Our dealers in the fruit regions keep getting the same request: an air-blast orchard sprayer that nobody has to sit on in the mist. I want a remote-controlled crawler sprayer with 400 litres on board, for low, steep old orchards where a tractor doesn't fit. Make it petrol-electric, 48 V with 4 kW for the tracks, because dealers already know that gear. We'd build 300 a year. It should cost us under 9,000 euros to build, so don't sink money into big tools.

It has to pass under branches and go on a small trailer: at most 2.3 m long, 1.1 m wide, 1.1 m high and 650 kg dry. Full, it should spray up a 10 degree slope at 3.5 km/h, climb 20 degrees, clear a 90 mm stump between the tracks, and press on the soil with no more than 40 kPa on average. Spray at 20 bar, with the pressure side good for 25. Empty the tank in half an hour or less, reach the tops of 4 m trees 3 m away on both sides, and let the driver shut off one side at a row's end. It must take the G1/4 screw-in nozzles that dealers stock. An hour's hard work per fuel fill is enough.

If the radio drops out, everything stops. Hands must not reach the fan or whatever drives it. It lives in mud, spray chemicals and wash water, and dealers must be able to change tracks, drive parts and electrics with the tools on a service van. We have saws, lathes, mills, a laser, a press brake, welding, a router and a paint line. Outside we can use foundries, forgers, extruders, plastic and rubber moulders, metal spinners, platers, gear cutters, and board and harness makers.

# The design

## What a full tank on a slope asks for

I budget 500 kg dry, but adding up the pieces gives an estimate nearer 574 kg. Until one is weighed I size with the heavier figure: 974 kg full, or 9.55 kN.

With drag at a tenth of the weight, 20 degrees needs 9.55 x (0.342 + 0.094) = 4.16 kN. The sprocket moves the track at an effective radius of 11 x 55 / 2π = 96.3 mm, so each one needs 4,160 x 0.0963 / 2 = 200 N m. Ten degrees needs 2.6 kN, which at 3.5 km/h is 2.5 kW at the tracks.

The soil limit sets the track. Five wheels at 208 mm pitch put 832 mm of a 180 mm track on the ground: 9,550 / (2 x 0.18 x 0.832) = 32 kPa.

## Where 400 litres can go

A tank above the engine would shorten the machine. But 440 litres, with some air, spread over the whole 2.3 x 1.1 m plan is still 174 mm deep. On a 914 mm hood, with a 56 mm lid, that makes 1.14 m. So the tank lies in front, the engine behind it and the fan at the tail. Most of the electrics lie on a tray under the tank.

The tank is 6 mm HDPE, rotomoulded. At 300 a year one simple mould is affordable; a blow mould of this size is the kind of tool the cost aim rules out. Rotomoulding wants rounded edges and an even wall, so threaded bosses are spin-welded in afterwards. A 55 mm sump hangs through the floor sheet and feeds the pump.

## One engine, two ways to pass on its power

The fan takes about 4.0 kW and the pump 1.8 kW. Driving them by electric motors at 80% would load the generator with another 7.3 kW. The tracks draw 2.5 / (0.92 x 0.8) = 3.4 kW and the 12 V side 0.2. With these 3.6 kW, through a 90% generator and 97% belts, the crank would need 12.4 kW. Belts straight from the engine need (5.8 + 3.6 / 0.9) / 0.97 = 10.1 kW, so I chose a bought 500 cc engine of 11 kW continuous. Of the three working drives, only the tracks are electric.

One stepped pulley drives everything. At 3,600 r/min the fan turns at 3,600 x 100 / 140 = 2,570 and the pump at 3,600 x 80 / 280 = 1,030. The generator's 5 kW takes 5.6 kW at its belts, too much for one XPA belt by my estimate, so it has a matched pair. Fan and pump have clutches. The engine stands on steel spacers, because rubber would let the belts pull it askew.

## Track drives that clear a stump

The sprocket axis is 190 mm up. At the road wheels' 95 mm, a gearbox reaching 86 mm below its axis would hang 9 mm off the ground; here it clears 104 mm.

Each side has a bought 48 V, 2 kW motor with a 40:1 gearbox: 6.4 N m x 40 x 0.92 = 235 N m against the 200 needed. A skid turn with a full tank takes about 210 N m, an estimate still to be tested. The spring brake holds 6 x 40 = 240 N m.

The gearbox rides on the sprocket shaft, and an arm with a rubber bush holds it against turning. Bolted rigidly to the frame it would be a third support and would fight any weld distortion. The shaft runs in a self-aligning flange bearing inside and a 6205 outside. At the 350 N m peak the track pulls 3.6 kN. The outer bearing takes 83 / 140.5 of that, 2.1 kN. The arm's reaction adds 350 / 0.165 x 67 / 140.5 = 1,010 N across it, so 2.4 kN bends the 25 mm journal to 2,400 x 28.5 / 1,534 = 45 MPa.

Wheels 3 and 4 share a bogie that rocks 9 degrees. Road wheels, idlers and carrier rollers are iron castings, turned on their bearing seats. Sprockets are laser-cut from 450 HB steel.

## A frame from tube and flat sheet

Rails are 35 x 35 x 2.5 mm tube and chassis beams 60 x 40 x 3 mm, in S235, sawn and welded. Ahead of the first track beam hang about half the liquid and some electrics, roughly 600 N m. Over two beams of 8.6 cm³ that is 35 MPa, or 105 MPa in a threefold jolt. The track plates are 8 mm S355. Panels are laser-cut and folded, which needs no panel-sized dies at this volume. A 4 mm nose plate takes the stumps.

## Turning the air outward

Six aluminium blades on a laser-cut steel spider run 4 mm from a spun throat of 506 mm. They push the air forward against a spun cone, which turns it into a 100 mm wide ring outlet with 15 vanes. Spinning suits these round sheets: each needs only a former.

Open between the vanes, the outlet would let a hand reach the blades. So a grid stands in each gap, with six bars that leave 18 mm at most. Loose bars would give a weld only their small ends; the grids are laser-cut from 3 mm sheet, bent to the curve in the press brake, and welded along their edges to back plate and shroud. From them it is 44 mm along the shroud's flat, 74 round its bend to the throat's edge and 14 on to the blades: 132 mm, where ISO 13857 asks for 120 behind such a slot. The grids cover 21% of the outlet. No spanner passes them, so the nozzle hoops' bolts screw in from the rear, into nuts welded inside the shroud.

Twelve twin nozzles sit on two stainless half hoops, each with its own valve, so either side can be shut. The 24 tips pass 24 x 0.63 = 15.1 l/min and empty the tank in 26.5 minutes. The pump gives 36 l/min; the other 21 return through a jet that stirs the tank.

## Hoses, cables and the stop

The suction hose has a 19 mm bore, 2.1 m/s at full flow. The pressure hoses have 8.5 mm, at most 4.4 m/s with all nozzles on. Motor cables are 16 mm². Looms are tied to the chassis beams, and those for the engine bay pass the deck in grommets.

The stop button and the radio receiver each open two channels, and either channel cuts drives, engine, fan, pump and valves without the processor. All plugs on the control box face the nose.

Bought in are engine, generator, gear motors, pump, clutches, tracks, belts, bearings, valves, nozzles, batteries and power electronics.

## Building it and getting back in

The frame is welded and painted first. Then come track drives and rollers, electrics from the nose, the fan as a balanced unit, pump and engine. The tracks go on before the outer plates. Generator, belts, tank, hoses, hood and guards follow.

For service the nose plate comes off with four bolts, and box and battery draw out forward. A grease gun tightens the track; releasing the grease lets the idler back 40 mm. Slots let engine, pump and generator move to free the belts.

## Check against the brief

The model doesn't yet have the changes required below; for one, its fan and hoop are still 52 mm too low, and its fan belt drive is still the one for that height.

- **Size:** met against 2,300 x 1,100 x 1,100 mm; 2,000 mm long, 957 over the guard bolts, 982 over the lid's grips, and 935 + 52 = 987 over the fan once it is raised.
- **Dry mass, 650 kg:** to be tested; estimate 574 kg.
- **400 litres:** to be tested on the first moulding; its outer box is 545 litres before facets and wall.
- **Soil pressure:** met on average, 32 of 40 kPa.
- **3.5 km/h up 10 degrees, spraying:** not shown yet; 10.1 of 11 kW rests on an estimated fan load. That must be measured, and the blades set flatter if it passes 4.8 kW; top speed is 4.1 km/h.
- **20 degree climb:** met for torque on a steady slope, 200 of 235 N m. The nozzle hoop is 130 mm up and 475 mm behind the last wheel, so a break in the ground sharper than 15 degrees grounds it. Driving from the level onto a sharp-footed 20 degree slope is therefore missed: before release, fan and hoop must rise by 475 x tan 20° - (130 - 9) = 52 mm, to clear with the treads sunk in, and the fan's belt drive must be worked out anew. Tipping is to be tested.
- **90 mm stump:** met; 104 mm on hard ground, 95 with the 9 mm treads sunk in.
- **48 V, 4 kW:** met; two 48 V motors of 2 kW.
- **Half an hour a tank:** met, 26.5 minutes.
- **20 and 25 bar:** to be tested with water; pump and valves are rated at 25, hoses at 40.
- **Reach:** to be tested in trees, with the grids in the outlet.
- **One side off, G1/4 nozzles:** met; each half hoop has its valve, and its sockets are tapped G1/4.
- **An hour's fuel:** met by estimate; 5.5 litres at 0.45 l/kWh and 10.1 kW last 1.2 hours.
- **Radio stop:** provided; to be tested.
- **Hands away from the fan and its drive:** met by calculation at the air outlet, barred 132 mm from the blades, against the 120 needed. The inlet grille's 8 mm gaps, 20 mm from the blades, sit on ISO 13857's limit without tolerance and must shrink to 6. The belts' front wall is open under the crankshaft and must be closed there. Nozzles are set with the key out.
- **Mud, chemicals, wash water:** not shown; hoses, seals and paint must be soaked in the chemicals, and the machine pressure-washed.
- **Dealer service:** to be tested for time and access.
- **9,000 euros:** not costed; parts, tools and hours at 300 a year must be priced before release. Bought drives, tube and laser-cut sheet, and the single large mould serve it.

Three more points stay open. At the generator's full 5 kW the crank needs 11.7 kW, above the continuous rating, so while fan and pump run the rectifier must be held to (11 x 0.97 - 5.8) x 0.9 = 4.38 kW. Nose down on 8.5 degrees, an estimated 9 litres stay in the tank; if the buyer, still to be asked, needs it empty there, the sump must move forward. The lowest fifth of the outlet blows air where there are no nozzles; its three gaps must be blanked off.

design.py (build123d, millimetres) builds the pieces and their assembly, and ends with product, the parts list, where each made piece names the folder of its shop programs. Its other words: bodies: what moves as one, the first standing still; joins: how the copies of a body hold; joints: a tree, each at 0 in the pose drawn; stops: copies that meet at the end of a range; couples: gears, screws, belts and cables; rolls: how it runs on the floor; cables: drawn only; order: each copy with the way it comes from, and how far; show: about six seconds of the product at work; along: threaded on before the wire is fixed; carries: the load of its use; yearly: how many are made in a year; spec: the ratings, loads, sizes and flows of such a product; drives: what moves each axis; tools: tool points with their payload. Part 1 of 6:

FILE: design.py
"""Remote-controlled crawler orchard sprayer: 400 litres, petrol-electric. x runs to the rear; the left side is -y."""

import functools
import math

from build123d import *


LEFT, RIGHT = SIDES = (-1, 1)
UP = (Align.CENTER, Align.CENTER, Align.MIN)
CLEAR = {3: 3.4, 4: 4.5, 6: 6.6, 8: 9, 10: 11, 12: 13.5, 16: 17.5}  # clearance holes, by thread
HEXAGON = {6: (10, 4, 5.2), 8: (13, 5.3, 6.8), 10: (16, 6.4, 8.4), 12: (18, 7.5, 10.8), 16: (24, 10, 14.8)}  # across flats, head, nut
CLINCH = {4: (5.4, 7.9, 2), 6: (8.7, 11, 4)}  # clinch nuts: hole, outside, height
G14, G14_PITCH, G12, G12_PITCH = 13.16, 1.337, 20.96, 1.814  # pipe threads G1/4 and G1/2
KEYS, KEY_HUB = {25: (8, 7, 4, 32), 35: (10, 8, 5, 80)}, 3.3  # DIN 6885 A, by shaft: width, height, depth in the shaft, length; depth in the hub
END_TAP = 22  # depth of the M10 thread in axles and shafts
END_D, END_T = 34, 5  # holds a keyed hub on its shaft
LEAD = 1  # chamfer on seats and shaft ends
EDGE_BREAK = 0.4  # on the cut edges of large sheets that a hand meets; small pieces are tumbled. They are drawn square

# Frame
RAIL, RAIL_WALL, RAIL_R = 35, 2.5, 4
RAIL_Y, RAIL_TOP = 415, 423  # outer face, top face
RAIL_FRONT, FRAME_REAR = -750, 796
RAIL_Z = RAIL_TOP - RAIL / 2
SLEEVE_WALL = 2.5  # tubes against crushing, welded through the rails and dressed flush
SLEEVE_BORE = {"rail": CLEAR[8], "upright": CLEAR[10], "tank": 13}  # the tank's bolts have room for it to grow in the sun
SLEEVE_HOLE = {kind: bore + 2 * SLEEVE_WALL + 0.2 for kind, bore in SLEEVE_BORE.items()}
CROSS_X = (-430, -15, 330, 489, 660, FRAME_REAR - RAIL / 2)  # the sump hangs between the first two, and the engine's feet stand hard by the fourth and fifth
FRONT_BEARER, REAR_BEARER = BEARERS = (-715, 300), (205, 70)  # two more, which the tank is bolted to: x, and the bolts' y
CROSS_L = 2 * (RAIL_Y - RAIL)
CHASSIS_W, CHASSIS_H, CHASSIS_WALL, CHASSIS_R, CHASSIS_Y = 40, 60, 3, 5, 230
CHASSIS_FRONT = FRONT_BEARER[0] - RAIL / 2
BEAM, BEAM_WALL, BEAM_R = 50, 4, 6  # track beams
POST_X, POST_Z, POST_D, POST_TAP = (-282, -90, 338), 155, 32, 30
POST_SPIGOT, POST_SPIGOT_L = 17.2, 6
TRAY_Z = POST_Z + BEAM / 2
LEG_L = RAIL_TOP - RAIL - CHASSIS_H - TRAY_Z
FLOOR_T, DECK_T, DECK_FRONT, DECK_HALF = 2, 4, 328, 378
DECK_Z = RAIL_TOP + DECK_T
UPRIGHT_Y, UPRIGHT_L, FAN_BOLT_Z = 280, 335, (470, 720)
TRAY_REAR, TRAY_HALF, TRAY_LIP, TRAY_T = 190, 205, 35, 3
TRAY_FRONT, CHEEK_H, CHEEK_X = CHASSIS_FRONT + 2 * TRAY_T, RAIL_TOP - RAIL - TRAY_Z, (-690, -590)  # at the nose its lips rise to the front bearer
NOSE_HALF, NOSE_TOP, NOSE_T, NOSE_SKID, NOSE_FLANGE = 242, RAIL_TOP - 3, 4, 40, (30, 142)  # the plate that takes stumps and stakes; its flanges' heights over the tray
NOSE_BOLT_Y, NOSE_BOLT_Z = 226, (48, 124)

# Running gear; "dy" is measured outward from the middle of a track
GAUGE, TRACK_W = 700, 180
TRACK_LINKS, CARCASS, TREAD, CORD = 52, 12, 9, 5  # the cords lie CORD above the inner face
TREAD_FOOT, TREAD_TIP = 22, 9
LUG_DY, LUG_W, LUG_H, LUG_L = 19, 10, 20, 22  # guide lugs
POCKET_L, POCKET_W = 32, 22  # holes for the sprocket's teeth
WHEEL_R, WHEEL_W, WHEEL_PITCH, FIRST_WHEEL = 74, 84, 208, -404
WHEEL_Z = TREAD + CARCASS + WHEEL_R
WHEEL_X = [FIRST_WHEEL + k * WHEEL_PITCH for k in range(5)]
GROOVE_W, GROOVE_R = 54, 34  # room for the guide lugs
HUB_R, DISC_W, DISH = 34, 26, 4
IDLER, IDLER_R, IDLER_WEB = (-557, 171), 90, 12
CARRIER, CARRIER_R = (42, 245), 55
CARRIER_HUB = (31, 3)  # radius and fillet: it is turned down to clear the tips of the guide lugs
SPROCKET, TEETH, SPROCKET_T = (556, 190), 11, 20
TOOTH_H, TOOTH_FOOT, TOOTH_TIP = 15, 22, 15
TRACK_PITCH = 55
SPROCKET_R = round(TEETH * TRACK_PITCH / 2 / math.pi - CORD, 1)
B6204, B6205 = (20, 47, 14), (25, 52, 15)  # bore, outside, width
SEAT, FAN_SEAT, BORE_STEP = {47: 46.98, 52: 51.98}, 52.015, 3  # N7 bores for pressed outer rings, H7 for the fan's; height of their shoulders
GRIP, AXLE_SEAT = 0.012, 19.975  # m5 seats for the fan's inner rings; f6 for those that stand still, and for the bogie's bushes
CIRCLIP = {47: (49.5, 1.75, 1.85), 52: (55, 2, 2.15)}  # DIN 472: groove, ring, slot
AXLE_D, AXLE_SHOULDER, END_FLOAT, IDLER_BORE = 25, 16, 0.1, 12.2
PILOT_D, PILOT_L, PILOT_HOLE = 15, 5, 15.2  # the axles stand in their plates on spigots
SEAL_DY, SEAL_W = 34, 7  # a lip seal outside each roller bearing
PLATE_DY, PLATE_T, PLATE_TOP, PLATE_END_R = 52, 8, 198, 82
PLATE_OUT = PLATE_DY + PLATE_T
BOGIE = ((WHEEL_X[2] + WHEEL_X[3]) / 2, 105)
BOGIE_DY, BOGIE_T, BOGIE_END, BOGIE_SWING = 62, 6, 23, 9
BUSH_D, BUSH_L, BUSH_FLANGE, BUSH_LIP = 23, 11.5, 30, 1.5
SWING = math.radians(BOGIE_SWING)
NOTCH_TOP = round(BOGIE[1] + WHEEL_PITCH / 2 * math.sin(SWING) - (BOGIE[1] - WHEEL_Z) * math.cos(SWING) + B6204[0] / 2, 1)
FORK_DY, FORK_LOW, FORK_HIGH, FORK_END = 43, 140, 188, -348  # the fork behind its neck
INNER_WINDOWS = [(-186, 140, 120, 60), (235, 180, 130, 66), (116, 166, 64, 40)]  # x, z, length, height: they let mud out
TENSION_BACK, TENSION_ON = 40, 15
GUIDE_FRONT, GUIDE_L, GUIDE_H, GUIDE_PLAY = -448, 136, 10, 0.6
YOKE_X, YOKE_T, YOKE_H, ADJUSTER_Z = -460, 12, 40, 193
ANCHOR_X, ANCHOR_T, ANCHOR_LOW = FORK_END + TENSION_BACK, 10, 145
ADJUSTER_D, ADJUSTER_L, ADJUSTER_BORE, ADJUSTER_BASE, ADJUSTER_STUD = 40, 96, 30, 20, 34  # a grease cylinder between anchor and yoke
ROD_D, ROD_L, PISTON_L = 25, ANCHOR_X - YOKE_X - YOKE_T, 13
GREASE_AT, GREASE_FLAT, GREASE_HIGH = 14, 18, 25  # its valve looks out between the outer plate and a peak of the guard's skirt

# Track drive but for the bearing housing. The shaft runs in two bearings, and the gearbox rides on its end.
REDUCER_Y, REDUCER_HALF, HOLLOW_HALF, REDUCER_R, INPUT_Z, REDUCER_PCD, RATIO = 140, 56, 60, 86, 65, 115, 40
DISC_DEEP, DISC_T = 6, 6  # the fixing disc in the gearbox's hollow shaft
MOTOR_D, MOTOR_FACE, MOTOR_L, BRAKE_L, PLUG_H = 130, -110, 200, 50, 78
ARM_EYE, ARM_EYE_R, ARM_HEAD_R, ARM_BUSH = (395, POST_Z), 24, 68, (12, 30, 24)  # the torque arm; its bush's bore, outside and length
ARM_LUG_Y = REDUCER_Y + REDUCER_HALF + (PLATE_T + ARM_BUSH[2]) / 2
UNIT_SIDE, UNIT_BOLTS, UNIT_T, UNIT_H, UNIT_RING, UNIT_GRUB = 117, 92, 16, 34, (46, 1.5, 44.4), 38.5  # UCF207; its inner ring's outside, foot and top
SHAFT_D, COLLAR_D, SLIP = 35, 42, 0.02
HUB_D, HUB_FLANGE_W, HUB_FLANGE_T, HUB_BOLT_OUT = {25: 50, 35: 58}, 25, 12, 13  # by bore
HUB_PCD = {bore: d + 2 * HUB_BOLT_OUT for bore, d in HUB_D.items()}
HUB_DY = (-56, 30)
SPACER_L, SPACER_D, SPACER_NOSE, SPACER_RIM = 20, 42, 33, 6
OUTER_BEARING = HUB_DY[1] + SPACER_L
SHAFT_DY = (REDUCER_Y - HOLLOW_HALF + DISC_DEEP + DISC_T - GAUGE / 2, -PLATE_OUT, HUB_DY[0], HUB_DY[1] - 1, OUTER_BEARING + B6205[2] - 1)
SHAFT_KEYS = (REDUCER_Y + DISC_T - GAUGE / 2, sum(HUB_DY) / 2 - 1)
HOUSING_D, HOUSING_FLANGE, HOUSING_T, HOUSING_OUT, HOUSING_PCD, HOUSING_LIP = 102, 146, 10, 72, 124, 44
NIPPLE_R, NIPPLE_ANGLE, NIPPLE_TAP = 41, 48, 8
GREASE_D, GREASE_L, GREASE_SLOPE = 3, 23, 25  # from the nipple to the lip, where grease keeps mud off the bearing

# Tank and hood share one section: (half width, height) at each crease
TANK_FLOOR = RAIL_TOP + FLOOR_T
LOW_CREASE, MID_CREASE, TOP_CREASE = (420, 583), (420, 655), (350, 908)  # widths
FOOT_Y, CROWN_Y, TANK_TOP, HOOD_TOP = 348, 230, 940, 914
TANK_NOSE, TANK_CHIN, TANK_BROW, TANK_CROWN, TANK_REAR, TANK_BEVEL = -933, -786, -875, -757, 326, 34
TANK_WALL, TANK_R, TANK_BLEND = 6, 12, 10
LID_X, SADDLE_HALF, SADDLE_RAMP, SADDLE_Z = -265, 222, 26, 926
PILLAR_X, PILLAR_W, PILLAR_Y, INSERT_Z, INSERT_PITCH = (-652, -52), 88, 413, 450, 46
INSERT = {5: (10, 11), 8: (12, 18)}  # blind inserts in the tank, by thread: outside, length
BLIND_D, BLIND_HEAD, BLIND_L = 20, 26, 22  # under the liquid, each insert sits in a closed boss that is spin-welded flush, not moulded in
FLOOR_BOSS_D, FLOOR_BOSS_HEAD, INSERT_FLANGE = 28, 34, (22, 2)  # the hold-downs' inserts bear on the steel with a flange, so that no preload passes the plastic
TANK_BOLTS = [(x, side * y) for x, y in BEARERS for side in SIDES]
MOUTH_D, RING_D, RING_T, RING_PCD, RING_SCREWS, RING_GRIP = 290, 352, 16, 326, 8, 5
LID_D, LID_THREAD, LID_PITCH, LID_H, RIB_H = 312, 276, 8, 22, 42
SUMP_X, SUMP_L, SUMP_W, SUMP_DEEP = -122, 80, 150, 55  # its flat bottom
SUMP_FRONT, SUMP_REAR, SUMP_SIDE = 243, 40, 55  # how far its walls run out to the rim: all are steeper than the slopes that the tank must empty on
SUMP_Z, SUMP_PLAY = TANK_FLOOR - SUMP_DEEP, 6
PORT_HOLE, PORT_FLANGE, PORT_L, JET_D, ELBOW_DROP, ELBOW_L = 25, 50, 34, 6, 22, 46
OUTLET, DRAIN, RETURN = (SUMP_X, 32), (SUMP_X, -32), (30, 470)  # (x, y) in the sump, and (y, z) in the rear wall
TANK_SLIDE = (34, 10)  # back and down into its place, so that the jet passes the bulkhead
COCK_X, COCK_Z, COCK_LUG, COCK_BALL = 748, 252, (50, 4), 32  # the drain cock, under the left guard's tail; its lug's width and thickness
SEAM_X, SEAM_W, SEAM_H, PARTING_Z = 175, 3, 0.5, 588  # the mould's seams, over the crown and round the lower crease
HOOD_FRONT, HOOD_REAR, HOOD_T, HOOD_R, HOOD_FLANGE = 329, 795, 1.5, 2, 48
HOOD_X = (HOOD_FRONT + HOOD_REAR) / 2
WINDOW_X, WINDOW_Z, WINDOW_L, WINDOW_H, WINDOW_R = 559, 793, 352, 182, 16
NOTCH = (730, 868)  # in the left window's corner
RIGHT_SLOTS, RIGHT_SLOT_X, RIGHT_WINDOW_L = 3, 590, 280  # they end before the belts; regulator, gauge and cock are worked through this window
SLOTS, SLOT_PITCH, SLOT_W, SLOT_L, SLOT_Z = 7, 55, 30, 94, 496
BULKHEAD_X, BULKHEAD_T = 331, 3
CLEAT_REACH, CLEAT_W, CLEAT_T, CLEAT_LEG, CLEAT_Z = 18, 30, 3, 30, (523, 845)
CLEAT_X = (BULKHEAD_X + BULKHEAD_T + CLEAT_REACH, FRAME_REAR - CLEAT_REACH)
TOP_SCREW_X, TOP_SCREW_Y = (HOOD_X - 165, HOOD_X + 165), 322
COUPLING = (748, 678)
PANEL_Z, STOP_X, KEY_X = 619, 400, 470  # on the right side
AERIAL = (500, -40)  # on the hood's top

# Guards
GUARD_Y, GUARD_TOP, GUARD_T, GUARD_FLANGE = 470, 380, 2, 72
GUARD_FOLD = (-748, 668)
GUARD_NOSE, GUARD_TAIL = (-840, 339), (767, 345)
SCALLOP_FIRST, SCALLOP_PITCH, SCALLOP_HIGH, SCALLOP_LOW, SCALLOP_FLAT = -547, 205, 246, 221, 24
FLAP_L, FLAP_ANGLE, FLAP_TIP = 88, 22, 12
CHEQUER_PITCH, CHEQUER_L, CHEQUER_W, CHEQUER_H = 30, 20, 3, 1  # tread plate's pattern, embossed
BRACKET_T, BRACKET_W, BRACKET_SHIFT = 3, 86, -14
REAR_BRACKET_X, RAIL_BOLT_Z = 574, 408
FRONT_BRACKET, REAR_BRACKET = (476, 431, 295), (435, 388, 272)  # top, step, bottom
FRONT_GUARD_BOLTS, REAR_GUARD_BOLTS, STAY_BOLT = [(-690, 357), (-690, 315)], [(560, 349), (560, 306)], (-61, 336)
GUARD_BOLTS = [*FRONT_GUARD_BOLTS, *REAR_GUARD_BOLTS, STAY_BOLT]
STAY_W, STAY_Z = 40, 372

# Fan; angles run from +y over the top
FAN_Z, BACK_R, BACK_T, BACK_FOOT = 530, 405, 5, 385
SLOT_FRONT, OUTLET_W = FRAME_REAR + BACK_T, 100
BELL_X = SLOT_FRONT + OUTLET_W
DUCT_R, SHROUD_T, BELL_R, BELL_BEND, RIM_BEND = 263, 2, 364, 50, 4
LIP_R, LIP_T, LIP_X, THROAT_R, FLARE_R, THROAT_X = 302, 1.5, 1048, 253, 25, 936  # the flared inlet is spun apart and set into the shroud
INLET_R = THROAT_R + LIP_T + 0.1
VANES, VANE_T, VANE_IN, VANE_OUT = 15, 3, 270, 400
GRID_R, GRID_T, GRID_GAP, GRID_EDGE = 359.5, 3, 17.6, 3  # a grid between each two vanes keeps hands out: its six bars leave gaps of 18 at most
CONE_R, CONE_NOSE, CONE_H, CONE_T = 250, 75, 105, 1.5
PIPE_R, PIPE_D, PIPE_WALL, PIPE_SPAN = 391, 18, 2, 176
PIPE_X = BELL_X + SHROUD_T - PIPE_D / 2
NOZZLE_ANGLES = [90 - (k + 0.5) * 360 / VANES for k in range(6)]
FEED_ANGLE = NOZZLE_ANGLES[-1] - 360 / VANES
NOZZLE_LEANS = (0, 20, 12, 0, 6, 0)  # where the back plate stands out past the hoop, the sockets lean outward, so that the spray clears it
PIPE_WAYS = [*zip(NOZZLE_ANGLES, NOZZLE_LEANS), (FEED_ANGLE, 0)]
SOCKET_D, SOCKET_L, SOCKET_SPIGOT, SOCKET_HOLE, SOCKET_TAP, SOCKET_BORE = 20, 25, 4, 12, 10, 6
SOCKET_NECK, SOCKET_TAPER = 5, 4  # a neck stands clear of the pipe, so that the torch goes round the seam
NOZZLE_L, NOZZLE_TIPS, NOZZLE_NUT, TIP_D = 48, (17, 39), 5, 0.8
SOCKET_X = PIPE_X - PIPE_D / 2 - SOCKET_L
LUG_ANGLES, LUG_PCD, PIPE_LUG_W, PIPE_LUG_T = (75, 15, -45), 700, 24, 3
GRILLE_PCD, GRILLE_ARMS, GRILLE_ARM_W, GRILLE_T, GRILLE_EYE, SPOKE_W = 580, 6, 18, 4, 50, 8
WIRE_D, WIRE_FIRST, WIRE_PITCH, WIRE_HALVES = 4, 54, 24, 17  # two spirals, one within the other, leave gaps of 8
GRILLE_RING = (248, 258)  # it shuts the rim: 6 from the last wire, 7 from the flare
BARREL_D, BARREL_L, BARREL_FLANGE, BARREL_T, BARREL_PCD = 70, 160, 122, 10, 96
BARREL_X = FRAME_REAR - BARREL_T
FAN_BEARINGS = (BARREL_X + 8, BARREL_X + BARREL_L - 8 - B6205[2])
BARREL_STOPS = (FAN_BEARINGS[0] + B6205[2] - BARREL_X, FAN_BEARINGS[1] - 1 - BARREL_X)  # the front bearing locates, the rear one floats
FAN_SHAFT_D = 30
CLUTCH_X, ARM_R = (722, FAN_BEARINGS[0] - SPACER_L), 90
FAN_HUB_X, FAN_HUB_L, FAN_HUB_SEAT = FAN_BEARINGS[1] + B6205[2] + SPACER_L, 48, 34
FAN_SHAFT_X = (CLUTCH_X[0] + 2, FAN_BEARINGS[0] + B6205[2], FAN_BEARINGS[1], FAN_HUB_X + FAN_HUB_L - 2)
FAN_KEYS = (sum(CLUTCH_X) / 2, FAN_HUB_X + FAN_HUB_L / 2)
ROTOR_R, BLADES, BLADE_T, BLADE_ANGLE, BLADE_CAMBER = 250, 6, 3, 26, 14
BLADE_ROOT, BLADE_LEAD, BLADE_KNEE, BLADE_TRAIL = 84, 72, -18, 52
SPIDER_R, SPIDER_T, ARM_W, ARM_L, TAB_FROM, TAB_W = 68, 5, 48, 178, 90, 40
ARM_EDGE, ARM_FILLET, TAB_FILLET = 9, 10, 6  # an arm's edge from its tab's bend; the radii in the corners that carry the blade's pull
TAB_CORNER = 14  # in the flat blank, a tab's inner corner clears the next arm
BLADE_BOLTS, BLADE_WASHER = [(104, 21), (164, 21)], (8.4, 16, 1.6)  # M8, far apart and near the blade's line of pull: 1.3 kN each, against 1.9 to 2.5 of friction
BALANCE_PCD = 118  # holes for balancing screws

# Power train but for the silencer
BELT_W, BELT_H, BELT_OVER, BELT_ANGLE, GROOVE_DEEP, GROOVE_EDGE = 12.7, 10, 2.75, 38, 13.75, 9  # V-belt section XPA, grooves to ISO 4183
TAKE_UP, SLACKEN = 15, 22  # in the slots of engine and generator: to tension the belts, and to take them off; the pump goes TAKE_UP each way
MOUNT_H, MOUNT_D, MOUNT_WALL = 30, 32, 10  # steel spacers: on rubber, the belts would pull the engine askew
CRANK_H, FOOT_T = 133, 20
ENGINE_X, ENGINE_FEET = 672, [(x, side * 120) for x in (-45, -150) for side in SIDES]
PUMP_BELT, GENERATOR_BELTS, FAN_BELTS = 693, (711, 726), (744, 759)  # generator and fan each take a matched pair
PULLEY_X, PULLEY_STEP = (PUMP_BELT - GROOVE_EDGE, FAN_BELTS[1] + GROOVE_EDGE), GENERATOR_BELTS[0] - GROOVE_EDGE
PUMP_HUB, GENERATOR_HUB = (680, 716), (690, GENERATOR_BELTS[1] + GROOVE_EDGE)  # from the shaft's shoulder to the end plate
SMALL_PD, DRIVE_PD, FAN_PD, PUMP_PD = 80, 100, 140, 280
GENERATOR_ANGLE, GENERATOR_D, GENERATOR_L, GENERATOR_PCD = 40, 170, 160, 130
PARTITION_T, PARTITION_POST = 4, 120  # the generator's plate is the belt guard's front wall, on posts from the back plate
PARTITION_POSTS = [(-80, 790), (-48, 862), (205, 862), (215, 770), (386, 560)]
BELT_GUARD, BELT_GUARD_T, BELT_GUARD_FOOT = [(-228, DECK_Z), (-228, 660), (-50, 890), (348, 890)], 1.5, 32
BELT_GUARD_SCREWS, BELT_GUARD_BOLT = [(0, 190), (2, 70), (2, 350)], (748, -248)  # which side of the guard, and how far along it
PUMP_X, PUMP_L, PUMP_H, PUMP_FEET = 650, 150, 160, [(x, side * 78) for x in (-132, -20) for side in SIDES]
HEAD_Y, HEAD_HALF, PORT_Z = (100, 165), 40, 85  # the head lies to the right, with its regulator and gauge in the window
FUEL_TANK, FUEL_EARS, FUEL_CAP = (165, 802), [(y, z) for y in (-137, 137) for z in (-50, 50)], 80
FUEL_TAP, FUEL_INLET = (155, -95, -102), (-167, 120, 50)  # from the fuel tank's front face, and from the engine's flange
CUP_D, CUP_MOUTH, CUP_FLOOR, FILLER_HOLE = 120, 108, 84, 104  # the spill cup round the filler, under the hole in the hood
CUP_SEAL_T, CUP_SEAL_FITTED, SPOUT_L = 3, 2, 26
CUP_TOP = HOOD_TOP - CUP_SEAL_FITTED - FUEL_TANK[1]
FILTER_AT, FILTER_FEET, FILTER_OUTLET = (444, 250, 475), [(-46, 28), (-46, 76)], 50  # its cock; its bowl lies across, with the cap outside the hood
BOWL_D, BOWL_Y, CAP_D, CAP_GRIP, CAP_PITCH, CAP_T, LEVER_Z = 66, (24, 162), 76, 15, 3, 14, 170
VALVES, VALVE_FEET = (720, 0, 365), [(0, 10), (0, 55)]
DROP, RISE, LANCE_Y, LANCE_Z = (615, 44), (FILTER_AT[0], 140), -55, 455  # where the hoses pass the deck
SPILL, SPILL_END = (BULKHEAD_X + BULKHEAD_T + FUEL_CAP, 4), 290  # spilt petrol falls to the ground between the motors
LOOMS = [(374, -24), (446, 84)]
GROMMETS = [*LOOMS, DROP, RISE, (VALVES[0], LANCE_Y)]
SUCTION_HOSE, PRESSURE_HOSE, FUEL_HOSE = (19, 27), (8.5, 15), (6, 11)  # bore, outside
HOSE_BEND = 3 * PRESSURE_HOSE[1]

# Electrics
BATTERY_X, BATTERY_SIZE, STRAP_W, STRAP_T, STRAP_BOLT, STRAP_TAB = -285, (190, 320, 175), 60, 3, 184, 18
STRAP_X = 44  # behind the battery's terminals and the first track beam
PAD_T, PAD_FITTED = 6, 4
STRAP_H = BATTERY_SIZE[2] + PAD_FITTED
STARTER_AT, STARTER_SIZE, STARTER_CLAMP_W, STARTER_BOLT, CLAMP_X = (380, 160), (77, 181, 167), 26, 94, -12  # the clamp lies away from the posts
BOX_X, BOX_L, BOX_W, BOX_H, BOX_T, LID_LIP = -505, 210, 340, 150, 1.5, 24  # behind the nose plate; its own x points forward, to the wall with the plugs
BOX_Z = TRAY_Z + TRAY_T
BOX_BOLTS = [(a * 90, b * 114) for a in SIDES for b in SIDES]
LID_SCREW_X, LID_SCREW_Z, GASKET_T = 70, BOX_H - 11, 3
LID_OVER, LID_RIM = 8, 14  # the lid's front and back are folded down too, and keep it flat on the gasket
GASKET = (BOX_L + 10, BOX_W - 1, 3), (BOX_L - 24, BOX_W - 24, 6)  # outside and inside, each with its corner
SINK, FIN_H, FIN_PITCH, SINKS = (115, 125, 90), 40, 10, [(118, -135), (118, 135), (-90, 0)]  # left controller, right controller, rectifier: sealed, in the open air
SINK_BOLTS = [(a * 45, b * 50) for a in SIDES for b in SIDES]
CHOPPER_X, CHOPPER, CHOPPER_VENT = 90, (190, 124, 125), (130, 84)  # its fan draws at the rear, and blows down through the tray
CHOPPER_BOLTS = [(a * 80, b * 50) for a in SIDES for b in SIDES]
POWER_Z, POWER_PLUG, LOOM_Z, LOOM_PLUG, COAX_PLUG = 45, (32, 42, 50), 116, (20, 28, 40), (12, 16, 28)  # thread, outside, length
POWER_Y = dict(zip(("battery", "right controller", "left controller", "rectifier"), range(-105, 106, 70)))  # fingers pass between the plugs' rings
LOOM_Y = dict(zip(("right drive", "panel", "supply", "aerial", "engine", "spray", "left drive"), range(-144, 145, 48)))
LANE_Y, LANE_LOW, LANE_HIGH, TIE_X = 186, 204, 317, (-520, -220, 100)  # the power cables run back beside box and battery; the looms are tied to the chassis beams
CONVERTER, CONTACTOR, MINUS_POST, RECEIVER = (90, 70, 32), (56, 56, 62), (50, 30, 40), (70, 44, 25)
CONVERTER_AT, CONTACTOR_AT, MINUS_POST_AT, RECEIVER_AT = (-10, 77), (-48, -138), (-45, 142), (48, -138)
EAR, EAR_T = 7, 6
BOARD_AT, BOARD_SIZE, BOARD_T, STANDOFF_H = (0, -35), (170, 140), 1.6, 8
SOCKETS_AT = {"supply": (-72, -48), "spray": (-4, -24), "contactor": (-4, 8),
              "receiver": (71, -52), "right drive": (71, -29), "panel": (71, -8), "engine": (71, 15), "left drive": (71, 43)}  # on the board
BOARD_HOLES = [(a * (BOARD_SIZE[0] / 2 - 5), b * (BOARD_SIZE[1] / 2 - 5)) for a in (-1, 0, 1) for b in SIDES]


def polar(radius, angle, centre=(0, 0)):
    return centre[0] + radius * math.cos(math.radians(angle)), centre[1] + radius * math.sin(math.radians(angle))


def centres(length, d1, d2):
    """The distance between two pulleys that a belt of this datum length fits."""
    free = length - math.pi * (d1 + d2) / 2
    return (free + math.sqrt(free**2 - 2 * (d2 - d1) ** 2)) / 4


FAN_BELT_L, PUMP_BELT_L, GENERATOR_BELT_L = 707, 1307, 950
CRANK_Z, PUMP_Z = DECK_Z + MOUNT_H + CRANK_H, DECK_Z + PUMP_H
CRANK = (-round(math.sqrt(centres(FAN_BELT_L, DRIVE_PD, FAN_PD) ** 2 - (CRANK_Z - FAN_Z) ** 2)), CRANK_Z)
PUMP = (CRANK[0] + round(math.sqrt(centres(PUMP_BELT_L, SMALL_PD, PUMP_PD) ** 2 - (CRANK_Z - PUMP_Z) ** 2)), PUMP_Z)
GENERATOR_REACH = round(centres(GENERATOR_BELT_L, DRIVE_PD, DRIVE_PD))
GENERATOR = polar(GENERATOR_REACH, GENERATOR_ANGLE, CRANK)
PUMP_BOLTS = [(PUMP_X + x, PUMP[0] + y) for x, y in PUMP_FEET]
MODULES = [(CONVERTER, CONVERTER_AT), (CONTACTOR, CONTACTOR_AT), (MINUS_POST, MINUS_POST_AT), (RECEIVER, RECEIVER_AT)]
MODULE_SCREWS = [(x + way * (size[0] / 2 + EAR), y) for size, (x, y) in MODULES for way in SIDES]
SINK_SCREWS = [*[(x + u, y + v) for x, y in SINKS for u, v in SINK_BOLTS], *[(CHOPPER_X + u, v) for u, v in CHOPPER_BOLTS]]
FILTER_BOLTS, STARTER_BOLTS = [(FILTER_AT[0] + x, FILTER_AT[1] + y) for x, y in FILTER_FEET], [(STARTER_AT[0] + CLAMP_X, STARTER_AT[1] + side * STARTER_BOLT) for side in SIDES]
STRAP_BOLTS, DECK_NUTS = [(BATTERY_X + STRAP_X, side * STRAP_BOLT) for side in SIDES], [*FILTER_BOLTS, *STARTER_BOLTS, BELT_GUARD_BOLT]
FLAP_SLOPE = math.radians(FLAP_ANGLE)
SHOULDER = math.atan2(HOOD_TOP - TOP_CREASE[1], TOP_CREASE[0] - CROWN_Y)
HOOD_SECTION = [(FOOT_Y + 2, DECK_Z + 2), LOW_CREASE, MID_CREASE, TOP_CREASE, (CROWN_Y, HOOD_TOP)]


# Sketches and places that many pieces use


def outline(*corners):
    """The face within corners (u, v), or (u, v, radius)."""
    with BuildSketch() as sketch:
        with BuildLine():
            FilletPolyline([c[:2] for c in corners], radius=[c[2] if len(c) > 2 else 0 for c in corners], close=True)
        make_face()
    return sketch.sketch


def shifted(points, by, close=False):
    """The line that runs that far to the left of points."""
    points, out = [Vector(p[:2]) for p in points], []
    for k, here in enumerate(points):
        before = here - points[k - 1] if k or close else points[1] - here
        after = points[(k + 1) % len(points)] - here if k < len(points) - 1 or close else before
        n, m = (Vector(-way.Y, way.X).normalized() for way in (before, after))
        out.append(tuple(here + (n + m) * (by / (1 + n.dot(m))))[:2])
    return out


def folded(points, t, radius=None):
    """The section of a sheet with one face on points and its metal to their left; a point's third number is its own inside radius."""
    near, far = [], []
    for k, (p, q) in enumerate(zip(points, shifted(points, t))):
        r = s = 0
        if 0 < k < len(points) - 1:
            a, b, inside = points[k - 1], points[k + 1], p[2] if len(p) > 2 else radius or t
            turns_left = (p[0] - a[0]) * (b[1] - p[1]) > (p[1] - a[1]) * (b[0] - p[0])
            r, s = (inside + t, inside) if turns_left else (inside, inside + t)
        near.append((*p[:2], r))
        far.append((*q, s))
    return outline(*near, *far[::-1])


def loop(wheels, grow=0):
    """The closed line round wheels (u, v, radius), which are listed anticlockwise."""
    leaves = []
    for a, b in zip(wheels, wheels[1:] + wheels[:1]):
        heading = math.atan2(b[1] - a[1], b[0] - a[0]) - math.asin((b[2] - a[2]) / math.dist(a[:2], b[:2]))
        leaves.append(math.degrees(heading) - 90)
    with BuildLine() as line:
        for k, (a, b) in enumerate(zip(wheels, wheels[1:] + wheels[:1])):
            CenterArc(a[:2], a[2] + grow, leaves[k - 1], (leaves[k] - leaves[k - 1]) % 360)
            Line(polar(a[2] + grow, leaves[k], a), polar(b[2] + grow, leaves[k], b))
    return line.wire()


def section(*corners):
    """A half section (radius, height), ready to revolve about z."""
    return Plane.XZ * outline(*corners)


def both(half):
    """A half outline (u, v) and its mirror image about v."""
    return [*half, *[(-c[0], *c[1:]) for c in half[::-1]]]


def along_x(x, y=0, z=0, way=1):
    """A place whose z runs along x, and whose y is up."""
    return Plane((x, y, z), (0, way, 0), (way, 0, 0)).location


def along_y(x, y, z, way):
    """A place whose z runs along y, and whose x is the machine's."""
    return Plane((x, y, z), (1, 0, 0), (0, way, 0)).location


def downward(x, y, z):
    return Pos(x, y, z) * Rot(180, 0, 0)


def on_track(side, at, dy, way=1):
    """A place at (x, z) of a track, facing outward or, with way -1, inward."""
    return along_y(at[0], side * (GAUGE / 2 + dy), at[1], side * way)


def plate_at(side, dy, t):
    """Lays a plate that is drawn in (x, z) from dy to dy + t."""
    return along_y(0, side * (GAUGE / 2 + dy + t / 2) + t / 2, 0, -1)


def on_fan(x, radius=0, angle=0, way=1):
    """A place in the fan whose z runs along the axis and whose x points away from it."""
    return along_x(x, 0, FAN_Z) * Rot(0, 0, angle) * Pos(radius, 0, 0) * Rot(0 if way > 0 else 180, 0, 0)


def sided(side, angle):
    return angle if side == RIGHT else 180 - angle


def pipe_hole(side, angle, lean):
    """A place on a nozzle pipe, about the hoop's middle, facing forward."""
    return Rot(0, 0, sided(side, angle)) * downward(PIPE_R, 0, 0) * Rot(0, lean, 0) * Pos(0, 0, PIPE_D / 2)


def on_hood(side, x, z):
    """A place on the outside of the hood, facing out."""
    (y0, z0), (y1, z1) = next(pair for pair in zip(HOOD_SECTION, HOOD_SECTION[1:]) if pair[1][1] > z)
    return Plane((x, side * (y0 + (y1 - y0) * (z - z0) / (z1 - z0)), z), (1, 0, 0), (0, side * (z1 - z0), y0 - y1)).location


def top_screw(side, x):
    return on_hood(side, x, TOP_CREASE[1] + (TOP_CREASE[0] - TOP_SCREW_Y) * math.tan(SHOULDER))


def circle_of(count, diameter, first=0):
    return [polar(diameter / 2, first + k * 360 / count) for k in range(count)]


# Frame


def box_tube(w, h, wall, radius, length):
    with BuildPart() as tube:
        with BuildSketch():
            RectangleRounded(w, h, radius)
            RectangleRounded(w - 2 * wall, h - 2 * wall, radius - wall, mode=Mode.SUBTRACT)
        extrude(amount=length)
    return tube.part


def drilled_rail(length, holes, d):
    """Square tube along z, with holes (y, z) across both walls."""
    with BuildPart() as rail:
        add(box_tube(RAIL, RAIL, RAIL_WALL, RAIL_R, length))
        with Locations(*[along_x(0, y, z) for y, z in holes]):
            Cylinder(d / 2, RAIL, mode=Mode.SUBTRACT)
    return rail.part


RAIL_HOLES = [(RAIL_BOLT_Z - RAIL_Z, REAR_BRACKET_X + way * INSERT_PITCH / 2 - RAIL_FRONT) for way in SIDES]
FRONT_BEARER_HOLES, REAR_BEARER_HOLES = ([(0, CROSS_L / 2 + side * y) for side in SIDES] for _, y in BEARERS)
UPRIGHT_HOLES = [(0, z - DECK_Z) for z in FAN_BOLT_Z]


def make_side_rail():
    return drilled_rail(FRAME_REAR - RAIL_FRONT, RAIL_HOLES, SLEEVE_HOLE["rail"])


def make_cross_member():
    return box_tube(RAIL, RAIL, RAIL_WALL, RAIL_R, CROSS_L)


def make_front_bearer():
    return drilled_rail(CROSS_L, FRONT_BEARER_HOLES, SLEEVE_HOLE["tank"])


def make_rear_bearer():
    return drilled_rail(CROSS_L, REAR_BEARER_HOLES, SLEEVE_HOLE["tank"])


def make_upright():
    return drilled_rail(UPRIGHT_L, UPRIGHT_HOLES, SLEEVE_HOLE["upright"])


def sleeve(kind):
    with BuildPart() as tube:
        Cylinder(SLEEVE_BORE[kind] / 2 + SLEEVE_WALL, RAIL, align=UP)
        Hole(SLEEVE_BORE[kind] / 2)
    return tube.part


def make_rail_sleeve():
    return sleeve("rail")


def make_tank_sleeve():
    return sleeve("tank")


def make_upright_sleeve():
    return sleeve("upright")


def make_chassis_beam():
    return box_tube(CHASSIS_W, CHASSIS_H, CHASSIS_WALL, CHASSIS_R, FRAME_REAR - CHASSIS_FRONT)


def make_track_beam():
    return box_tube(BEAM, BEAM, BEAM_WALL, BEAM_R, GAUGE - 2 * PLATE_OUT)


def make_leg():
    return box_tube(RAIL, RAIL, RAIL_WALL, RAIL_R, LEG_L)


def make_floor():
    with BuildPart() as floor:
        with BuildSketch():
            add(outline((RAIL_FRONT, -DECK_HALF, 10), (DECK_FRONT - 1, -DECK_HALF), (DECK_FRONT - 1, DECK_HALF), (RAIL_FRONT, DECK_HALF, 10)))
            with Locations(*TANK_BOLTS):
                Circle(SLEEVE_BORE["tank"] / 2, mode=Mode.SUBTRACT)
            with Locations((SUMP_X + (SUMP_REAR - SUMP_FRONT) / 2, 0)):
                RectangleRounded(SUMP_FRONT + SUMP_L + SUMP_REAR + 2 * SUMP_PLAY, SUMP_W + 2 * (SUMP_SIDE + SUMP_PLAY), 10, mode=Mode.SUBTRACT)
        extrude(amount=FLOOR_T)
    return floor.part


def make_deck():
    with BuildPart() as deck:
        with BuildSketch():
            add(outline((DECK_FRONT, -DECK_HALF), (FRAME_REAR, -DECK_HALF), (FRAME_REAR, DECK_HALF), (DECK_FRONT, DECK_HALF)))
            with Locations(*[(ENGINE_X + x, CRANK[0] + y + (SLACKEN - TAKE_UP) / 2) for x, y in ENGINE_FEET]):
                SlotCenterToCenter(TAKE_UP + SLACKEN, CLEAR[10], rotation=90, mode=Mode.SUBTRACT)  # to tension the belts
            with Locations(*PUMP_BOLTS):
                Circle(CLEAR[10] / 2, mode=Mode.SUBTRACT)
            with Locations(*GROMMETS):
                Circle(20, mode=Mode.SUBTRACT)
            with Locations(SPILL):
                Circle(8, mode=Mode.SUBTRACT)
            with Locations(*DECK_NUTS):
                Circle(CLINCH[6][0] / 2, mode=Mode.SUBTRACT)
            with Locations(*[(VALVES[0] + x, VALVES[1] + y) for x, y in VALVE_FEET]):
                Circle(CLEAR[6] / 2, mode=Mode.SUBTRACT)
        extrude(amount=DECK_T)
    return deck.part


def make_bulkhead():
    with BuildPart() as wall:
        with BuildSketch():
            edge = shifted(HOOD_SECTION, 2 * HOOD_T + 1)
            add(outline(*both([(edge[0][0], DECK_Z), *[(*c, 4) for c in edge[1:]]])))
            with Locations(RETURN):
                Circle(PORT_FLANGE / 2 + 5, mode=Mode.SUBTRACT)
            with Locations(*[(FUEL_TANK[0] + y, FUEL_TANK[1] + z) for y, z in FUEL_EARS]):
                Circle(3, mode=Mode.SUBTRACT)  # clinch studs M6
        extrude(amount=BULKHEAD_T)
    return wall.part


NOSE_HOLES = [along_x(CHASSIS_FRONT, side * NOSE_BOLT_Y, z, -1) for side in SIDES for z in NOSE_BOLT_Z]  # from the tray's underside


def make_tray():
    (low, high), inner = NOSE_FLANGE, TRAY_HALF - TRAY_T
    side_view = [(TRAY_FRONT, 0), (TRAY_REAR, 0), (TRAY_REAR, TRAY_LIP), (CHEEK_X[1], TRAY_LIP, 20), (CHEEK_X[0], CHEEK_H), (TRAY_FRONT, CHEEK_H)]
    with BuildPart() as tray:
        extrude(Plane.YZ.offset(TRAY_FRONT) * folded(both([(-TRAY_HALF, CHEEK_H), (-TRAY_HALF, 0)]), TRAY_T), TRAY_REAR - TRAY_FRONT, dir=(1, 0, 0))
        extrude(Plane.XZ * outline(*side_view), TRAY_HALF, both=True, mode=Mode.INTERSECT)
        for side in SIDES:  # the flanges turn outward, so that box and battery pass between the cheeks
            line = [(CHASSIS_FRONT, side * NOSE_HALF), (CHASSIS_FRONT, side * inner), (TRAY_FRONT + TRAY_T, side * inner)]
            extrude(Plane.XY.offset(low) * folded(line[::side], TRAY_T), high - low, dir=(0, 0, 1))
        with Locations(*NOSE_HOLES):
            Hole(CLINCH[6][0] / 2, TRAY_T)
        with BuildSketch():
            with Locations(*[(BOX_X - x, -y) for x, y in BOX_BOLTS], *SINK_SCREWS, *STRAP_BOLTS):
                Circle(CLEAR[6] / 2)
            with Locations(*[(BOX_X - x, -y) for x, y in MODULE_SCREWS]):
                Circle(6)  # room for the box's clinch nuts
            with Locations((BATTERY_X, 0)):
                with GridLocations(0, BATTERY_SIZE[1] / 2 - 10, 1, 2):
                    RectangleRounded(BATTERY_SIZE[0] - 50, BATTERY_SIZE[1] / 2 - 40, 15)  # wash water runs out here
            with Locations((CHOPPER_X, 0)):
                RectangleRounded(*CHOPPER_VENT, 10)
        extrude(amount=TRAY_T, mode=Mode.SUBTRACT)
    return tray.part


def make_nose_plate():
    """From the tray's underside. It lies on the front bearer and the chassis beams, and its skid reaches under the tray."""
    line = [(CHASSIS_FRONT + NOSE_SKID, 0), (CHASSIS_FRONT, 0), (CHASSIS_FRONT, NOSE_TOP - TRAY_Z)]
    with BuildPart() as plate:
        extrude(Plane.XZ * folded(line, NOSE_T, 1.5 * NOSE_T), NOSE_HALF, both=True)
        fillet(plate.edges().filter_by(Axis.X).group_by(Axis.Z)[-1], 10)
        with Locations(*[place * Pos(0, 0, NOSE_T) for place in NOSE_HOLES]):
            Hole(CLEAR[6] / 2, NOSE_T)
    return plate.part


def make_drain_lug():
    """In (x, z), about the drain cock; it laps the left chassis beam."""
    half, top = COCK_LUG[0] / 2, RAIL_TOP - RAIL - CHASSIS_H / 2 - COCK_Z
    with BuildPart() as lug:
        with BuildSketch():
            add(outline((-half, -half, 20), (half, -half, 20), (half, top), (-half, top)))
            Circle(G12 / 2 + 0.3, mode=Mode.SUBTRACT)
        extrude(amount=COCK_LUG[1])
    return lug.part


def make_arm_lug():
    """In (x, z), behind the rear track beam."""
    root, (x, z) = POST_X[2] + BEAM / 2, ARM_EYE
    with BuildPart() as lug:
        with BuildSketch():
            add(outline((root, z - BEAM / 2 + BEAM_R), (x + ARM_EYE_R, z - BEAM / 2 + BEAM_R, 12), (x + ARM_EYE_R, z + BEAM / 2 - BEAM_R, 12), (root, z + BEAM / 2 - BEAM_R)))
            with Locations(ARM_EYE):
                Circle(ARM_BUSH[0] / 2 + 0.25, mode=Mode.SUBTRACT)
        extrude(amount=PLATE_T)
    return lug.part


def make_torque_arm():
    """In (x, z), about the sprocket's axis."""
    eye = (ARM_EYE[0] - SPROCKET[0], ARM_EYE[1] - SPROCKET[1])
    with BuildPart() as arm:
        with BuildSketch():
            make_face(loop([(0, 0, ARM_HEAD_R), (*eye, ARM_EYE_R)]).edges())
            Circle(ARM_HEAD_R - 26, mode=Mode.SUBTRACT)
            with Locations(*circle_of(4, REDUCER_PCD, 45)):
                Circle(CLEAR[8] / 2, mode=Mode.SUBTRACT)
            with Locations(eye):
                Circle(ARM_BUSH[1] / 2, mode=Mode.SUBTRACT)  # bored for the bush
        extrude(amount=PLATE_T)
    return arm.part


# Running gear


def track_plate():
    """The outline and holes that the inner and the outer plate share."""
    low, step, x = WHEEL_Z - 21, WHEEL_Z - 8, WHEEL_X
    with BuildSketch() as plate:
        add(outline(
            (-470, PLATE_TOP, 8), (-491, 160, 8), (-476, 134, 20), (-476, 86, 8), (-460, low, 8),
            (x[0] + 40, low, 6), (x[0] + 52, step, 6), (x[1] - 50, step, 6), (x[1] - 38, low, 6), (x[1] + 38, low, 6), (x[1] + 50, step, 6),
            (x[2] - 77, step, 6), (x[2] - 65, low, 6), (x[2] - 38, low, 4), (x[2] - 32, NOTCH_TOP, 22), (x[2] + 32, NOTCH_TOP, 10),
            (BOGIE[0] - 40, step - 5, 10), (BOGIE[0] + 40, step - 5, 10),
            (x[3] - 32, NOTCH_TOP, 10), (x[3] + 32, NOTCH_TOP, 22), (x[3] + 38, low, 4), (x[3] + 65, low, 6), (x[3] + 77, step, 6),
            (x[4] - 50, step, 6), (x[4] - 38, low, 6), (x[4] + 38, low, 6), (x[4] + 54, 99, 8), polar(PLATE_END_R, -116, SPROCKET),
            polar(PLATE_END_R, 95, SPROCKET), (150, 238, 20), (112, PLATE_TOP + 4, 6), (CARRIER[0] + 22, PLATE_TOP + 4, 6),
            (CARRIER[0] + 22, CARRIER[1] + 20, 18), (CARRIER[0] - 22, CARRIER[1] + 20, 18), (CARRIER[0] - 22, PLATE_TOP, 8)))
        with Locations(SPROCKET):
            Circle(PLATE_END_R)
        with Locations(*[(x[k], WHEEL_Z) for k in (0, 1, 4)], CARRIER):
            Circle(PILOT_HOLE / 2, mode=Mode.SUBTRACT)
        with Locations(*[(post, POST_Z) for post in POST_X]):
            Circle(CLEAR[16] / 2, mode=Mode.SUBTRACT)
        with Locations(BOGIE):
            Circle(BUSH_D / 2, mode=Mode.SUBTRACT)  # reamed for the bush
    return plate.sketch

def make_inner_plate():
    with BuildPart() as plate:
        extrude(track_plate(), PLATE_T, dir=(0, 0, 1))
        with Locations(SPROCKET):
            Hole(HUB_D[SHAFT_D] / 2 + 2)
            with GridLocations(UNIT_BOLTS, UNIT_BOLTS, 2, 2):
                Hole(CLEAR[12] / 2)
        with BuildSketch():
            for x, z, length, height in INNER_WINDOWS:
                with Locations((x, z)):
                    SlotOverall(length, height)
        extrude(amount=PLATE_T, mode=Mode.SUBTRACT)
    return plate.part


def make_outer_plate():
    with BuildPart() as plate:
        extrude(track_plate(), PLATE_T, dir=(0, 0, 1))
        with Locations(SPROCKET):
            Hole(HOUSING_D / 2 + 0.2)
            with PolarLocations(HOUSING_PCD / 2, 4):
                Hole(5.25)
    return plate.part


def make_post():
    r, s, top = POST_D / 2, POST_SPIGOT / 2, 2 * PLATE_DY
    with BuildPart() as post:
        revolve(section((0, -POST_SPIGOT_L), (s - LEAD, -POST_SPIGOT_L), (s, LEAD - POST_SPIGOT_L), (s, 0), (r, 0), (r, top - LEAD), (r - LEAD, top), (0, top)), Axis.Z)
        add(Pos(0, 0, top) * tapped(16, 2, POST_TAP), mode=Mode.SUBTRACT)
    return post.part


def tapped(d, pitch, deep):
    """The room of a blind tapped hole that runs down from z = 0."""
    core, drilled = (d - pitch) / 2, deep + 3 * pitch
    with BuildPart() as room:
        revolve(section((0, 0), (0, -drilled - core * math.tan(math.radians(20))), (core, -drilled), (core, -deep), (d / 2, -deep), (d / 2, 0)), Axis.Z)
    return room.part


def bearing_seat(size, seat, mouth, shoulder, clip=True):
    """A bearing's seat in a half section, from the bore's mouth past the circlip's groove to the shoulder."""
    r, (groove, _, slot), way = seat / 2, CIRCLIP[size[1]], math.copysign(1, mouth - shoulder)
    face = shoulder + way * size[2]
    notch = [(r, face + way * slot), (groove / 2, face + way * slot), (groove / 2, face), (r, face)]
    return [(r + LEAD, mouth), (r, mouth - way * LEAD), *notch * clip, (r, shoulder), (size[1] / 2 - BORE_STEP, shoulder)]


def roller(outside):
    """A roller from the upper half of its outside, with a seat for a 6204 bearing and its seal at each end."""
    half = [*outside, *bearing_seat(B6204, SEAT[B6204[1]], WHEEL_W / 2, AXLE_SHOULDER)]
    with BuildPart() as body:
        revolve(section(*half, *[(c[0], -c[1], *c[2:]) for c in half[::-1]]), Axis.Z)
    return body.part


def make_road_wheel():
    top, slot = WHEEL_W / 2, GROOVE_W / 2
    return roller([(GROOVE_R, slot, 5), (WHEEL_R, slot), (WHEEL_R, top - 2), (WHEEL_R - 2, top), (WHEEL_R - 11, top), (WHEEL_R - 15, top - DISH, 3), (HUB_R + 6, top - DISH, 3), (HUB_R + 2, top)])


def disc_roller(radius, web, turned=None):
    top, rim = WHEEL_W / 2, DISC_W / 2
    dish = [(radius - 14, rim), (radius - 18, web, 3)] if web < rim else []
    hub = [(turned[0], web, turned[1]), (turned[0], top)] if turned else [(HUB_R + 1, web, 5), (HUB_R - 1, top)]
    return roller([(radius, rim - 2), (radius - 2, rim), *dish, *hub])


def make_idler():
    return disc_roller(IDLER_R, IDLER_WEB / 2)


def make_carrier_roller():
    return disc_roller(CARRIER_R, DISC_W / 2, CARRIER_HUB)


def axle_line(end, pilot=True):
    """The upper half of an axle's outside, from its collar to its end."""
    seat, spigot, collar = AXLE_SEAT / 2, PILOT_D / 2, AXLE_SHOULDER - END_FLOAT
    tip = [(spigot, end), (spigot, end + PILOT_L - LEAD / 2), (spigot - LEAD / 2, end + PILOT_L)]
    return [(AXLE_D / 2, collar), (seat, collar), (seat, end - LEAD), (seat - LEAD / 3, end), *tip * pilot]


def axle(end):
    half = [*axle_line(end), (0, end + PILOT_L)]
    with BuildPart() as body:
        revolve(section(*[(r, -z) for r, z in half[::-1]], *half), Axis.Z)
        with Locations(Pos(0, 0, end + PILOT_L), downward(0, 0, -end - PILOT_L)):
            add(tapped(10, 1.5, END_TAP), mode=Mode.SUBTRACT)
    return body.part


def make_wheel_axle():
    return axle(PLATE_DY)


def make_bogie_axle():
    return axle(BOGIE_DY)


def make_idler_axle():
    """A through bolt clamps it between the fork's cheeks."""
    half = [*axle_line(FORK_DY, False), (IDLER_BORE / 2, FORK_DY)]
    with BuildPart() as body:
        revolve(section(*[(r, -z) for r, z in half[::-1]], *half), Axis.Z)
    return body.part


def make_bogie_plate():
    reach, drop = WHEEL_PITCH / 2, WHEEL_Z - BOGIE[1]
    with BuildPart() as plate:
        with BuildSketch():
            add(outline((reach, drop - BOGIE_END), (reach, drop + BOGIE_END), (0, 39, 60), (-reach, drop + BOGIE_END), (-reach, drop - BOGIE_END), (-62, -27, 40), (62, -27, 40)))
            with Locations((-reach, drop), (reach, drop)):
                Circle(BOGIE_END)
            with Locations((-reach, drop), (0, 0), (reach, drop)):
                Circle(PILOT_HOLE / 2, mode=Mode.SUBTRACT)
        extrude(amount=BOGIE_T)
    return plate.part


def make_fork_cheek():
    with BuildPart() as cheek:
        with BuildSketch():
            add(outline((FORK_END, FORK_LOW), (FORK_END, FORK_HIGH), (-515, FORK_HIGH, 10), (-563, 215, 10), (-594, 189, 10), (-597, 154, 10), (-544, 121, 14), (-496, 155, 8), (-476, FORK_LOW, 20)))
            with Locations(IDLER):
                Circle(IDLER_BORE / 2, mode=Mode.SUBTRACT)
        extrude(amount=PLATE_T)
    return cheek.part


def make_yoke():
    with BuildPart() as yoke:
        with BuildSketch():
            Rectangle(2 * FORK_DY, YOKE_H)
            Circle(8, mode=Mode.SUBTRACT)  # M16, for the adjuster's rod
        extrude(amount=YOKE_T)
    return yoke.part


def make_screw_anchor():
    top = ADJUSTER_Z + YOKE_H / 2
    with BuildPart() as anchor:
        with BuildSketch():
            add(outline((-PLATE_DY, ANCHOR_LOW), (PLATE_DY - 1, ANCHOR_LOW), (PLATE_DY - 1, FORK_HIGH, 4), (20, top, 8), (-20, top, 8), (-PLATE_DY, PLATE_TOP)))
            with Locations((0, ADJUSTER_Z)):
                Circle(8.25, mode=Mode.SUBTRACT)
        extrude(amount=ANCHOR_T)
    return anchor.part


def make_guide_strip():
    with BuildPart() as strip:
        Box(PLATE_T, GUIDE_H, GUIDE_L, align=UP)
    return strip.part


SPROCKET_BOLTS = circle_of(4, HUB_PCD[SHAFT_D], 45)


def make_sprocket():
    with BuildPart() as wheel:
        with BuildSketch():
            Circle(SPROCKET_R)
            with PolarLocations(SPROCKET_R, TEETH):
                add(outline((-3, -TOOTH_FOOT / 2 - 2), (TOOTH_H, -TOOTH_TIP / 2, 4), (TOOTH_H, TOOTH_TIP / 2, 4), (-3, TOOTH_FOOT / 2 + 2)))
            Circle(HUB_D[SHAFT_D] / 2 + 0.2, mode=Mode.SUBTRACT)
            with Locations(*SPROCKET_BOLTS):
                Circle(CLEAR[10] / 2, mode=Mode.SUBTRACT)
        extrude(amount=SPROCKET_T / 2, both=True)
    return wheel.part


def hub_keyway(bore, low, high):
    with BuildPart() as room:
        with Locations((0, 0, low)):
            Box(bore / 2 + KEY_HUB, KEYS[bore][0], high - low, align=(Align.MIN, Align.CENTER, Align.MIN))
    return room.part


def key_seat(d, z):
    """Where a key lies in a shaft along z."""
    return Plane((d / 2 - KEYS[d][2], 0, z), (0, 0, 1), (1, 0, 0)).location


def shaft_keyways(d, places):
    with BuildPart() as room:
        with Locations(*[key_seat(d, z) for z in places]):
            add(make_key(d))
    return room.part


def flanged_hub(bore, low, high, seat, bolts):
    """A keyed hub whose flange faces up at seat."""
    r, f, b = HUB_D[bore] / 2, HUB_D[bore] / 2 + HUB_FLANGE_W, bore / 2
    with BuildPart() as hub:
        revolve(section((b + LEAD, low), (r - LEAD, low), (r, low + LEAD), (r, seat - HUB_FLANGE_T), (f, seat - HUB_FLANGE_T), (f, seat), (r, seat),
                        (r, high - LEAD), (r - LEAD, high), (b + LEAD, high), (b, high - LEAD), (b, low + LEAD)), Axis.Z)
        add(hub_keyway(bore, low, high), mode=Mode.SUBTRACT)
        with Locations(*bolts):
            Hole(5)  # M10
    return hub.part


def make_sprocket_hub():
    return flanged_hub(SHAFT_D, *HUB_DY, -SPROCKET_T / 2, SPROCKET_BOLTS)


def make_sprocket_shaft():
    (a, b, c, d, e), seat, collar, journal = SHAFT_DY, (SHAFT_D - SLIP) / 2, COLLAR_D / 2, (B6205[0] - SLIP) / 2
    with BuildPart() as shaft:
        revolve(section((0, a), (seat - LEAD, a), (seat, a + LEAD), (seat, b), (collar, b), (collar, c), (seat, c), (seat, d - LEAD), (seat - LEAD, d),
                        (journal, d), (journal, e - LEAD), (journal - LEAD, e), (0, e)), Axis.Z)
        add(shaft_keyways(SHAFT_D, SHAFT_KEYS), mode=Mode.SUBTRACT)
        with Locations(Pos(0, 0, e), downward(0, 0, a)):
            add(tapped(10, 1.5, END_TAP), mode=Mode.SUBTRACT)
    return shaft.part


def make_end_plate():
    with BuildPart() as plate:
        Cylinder(END_D / 2, END_T, align=UP)
        Hole(5.25)
    return plate.part
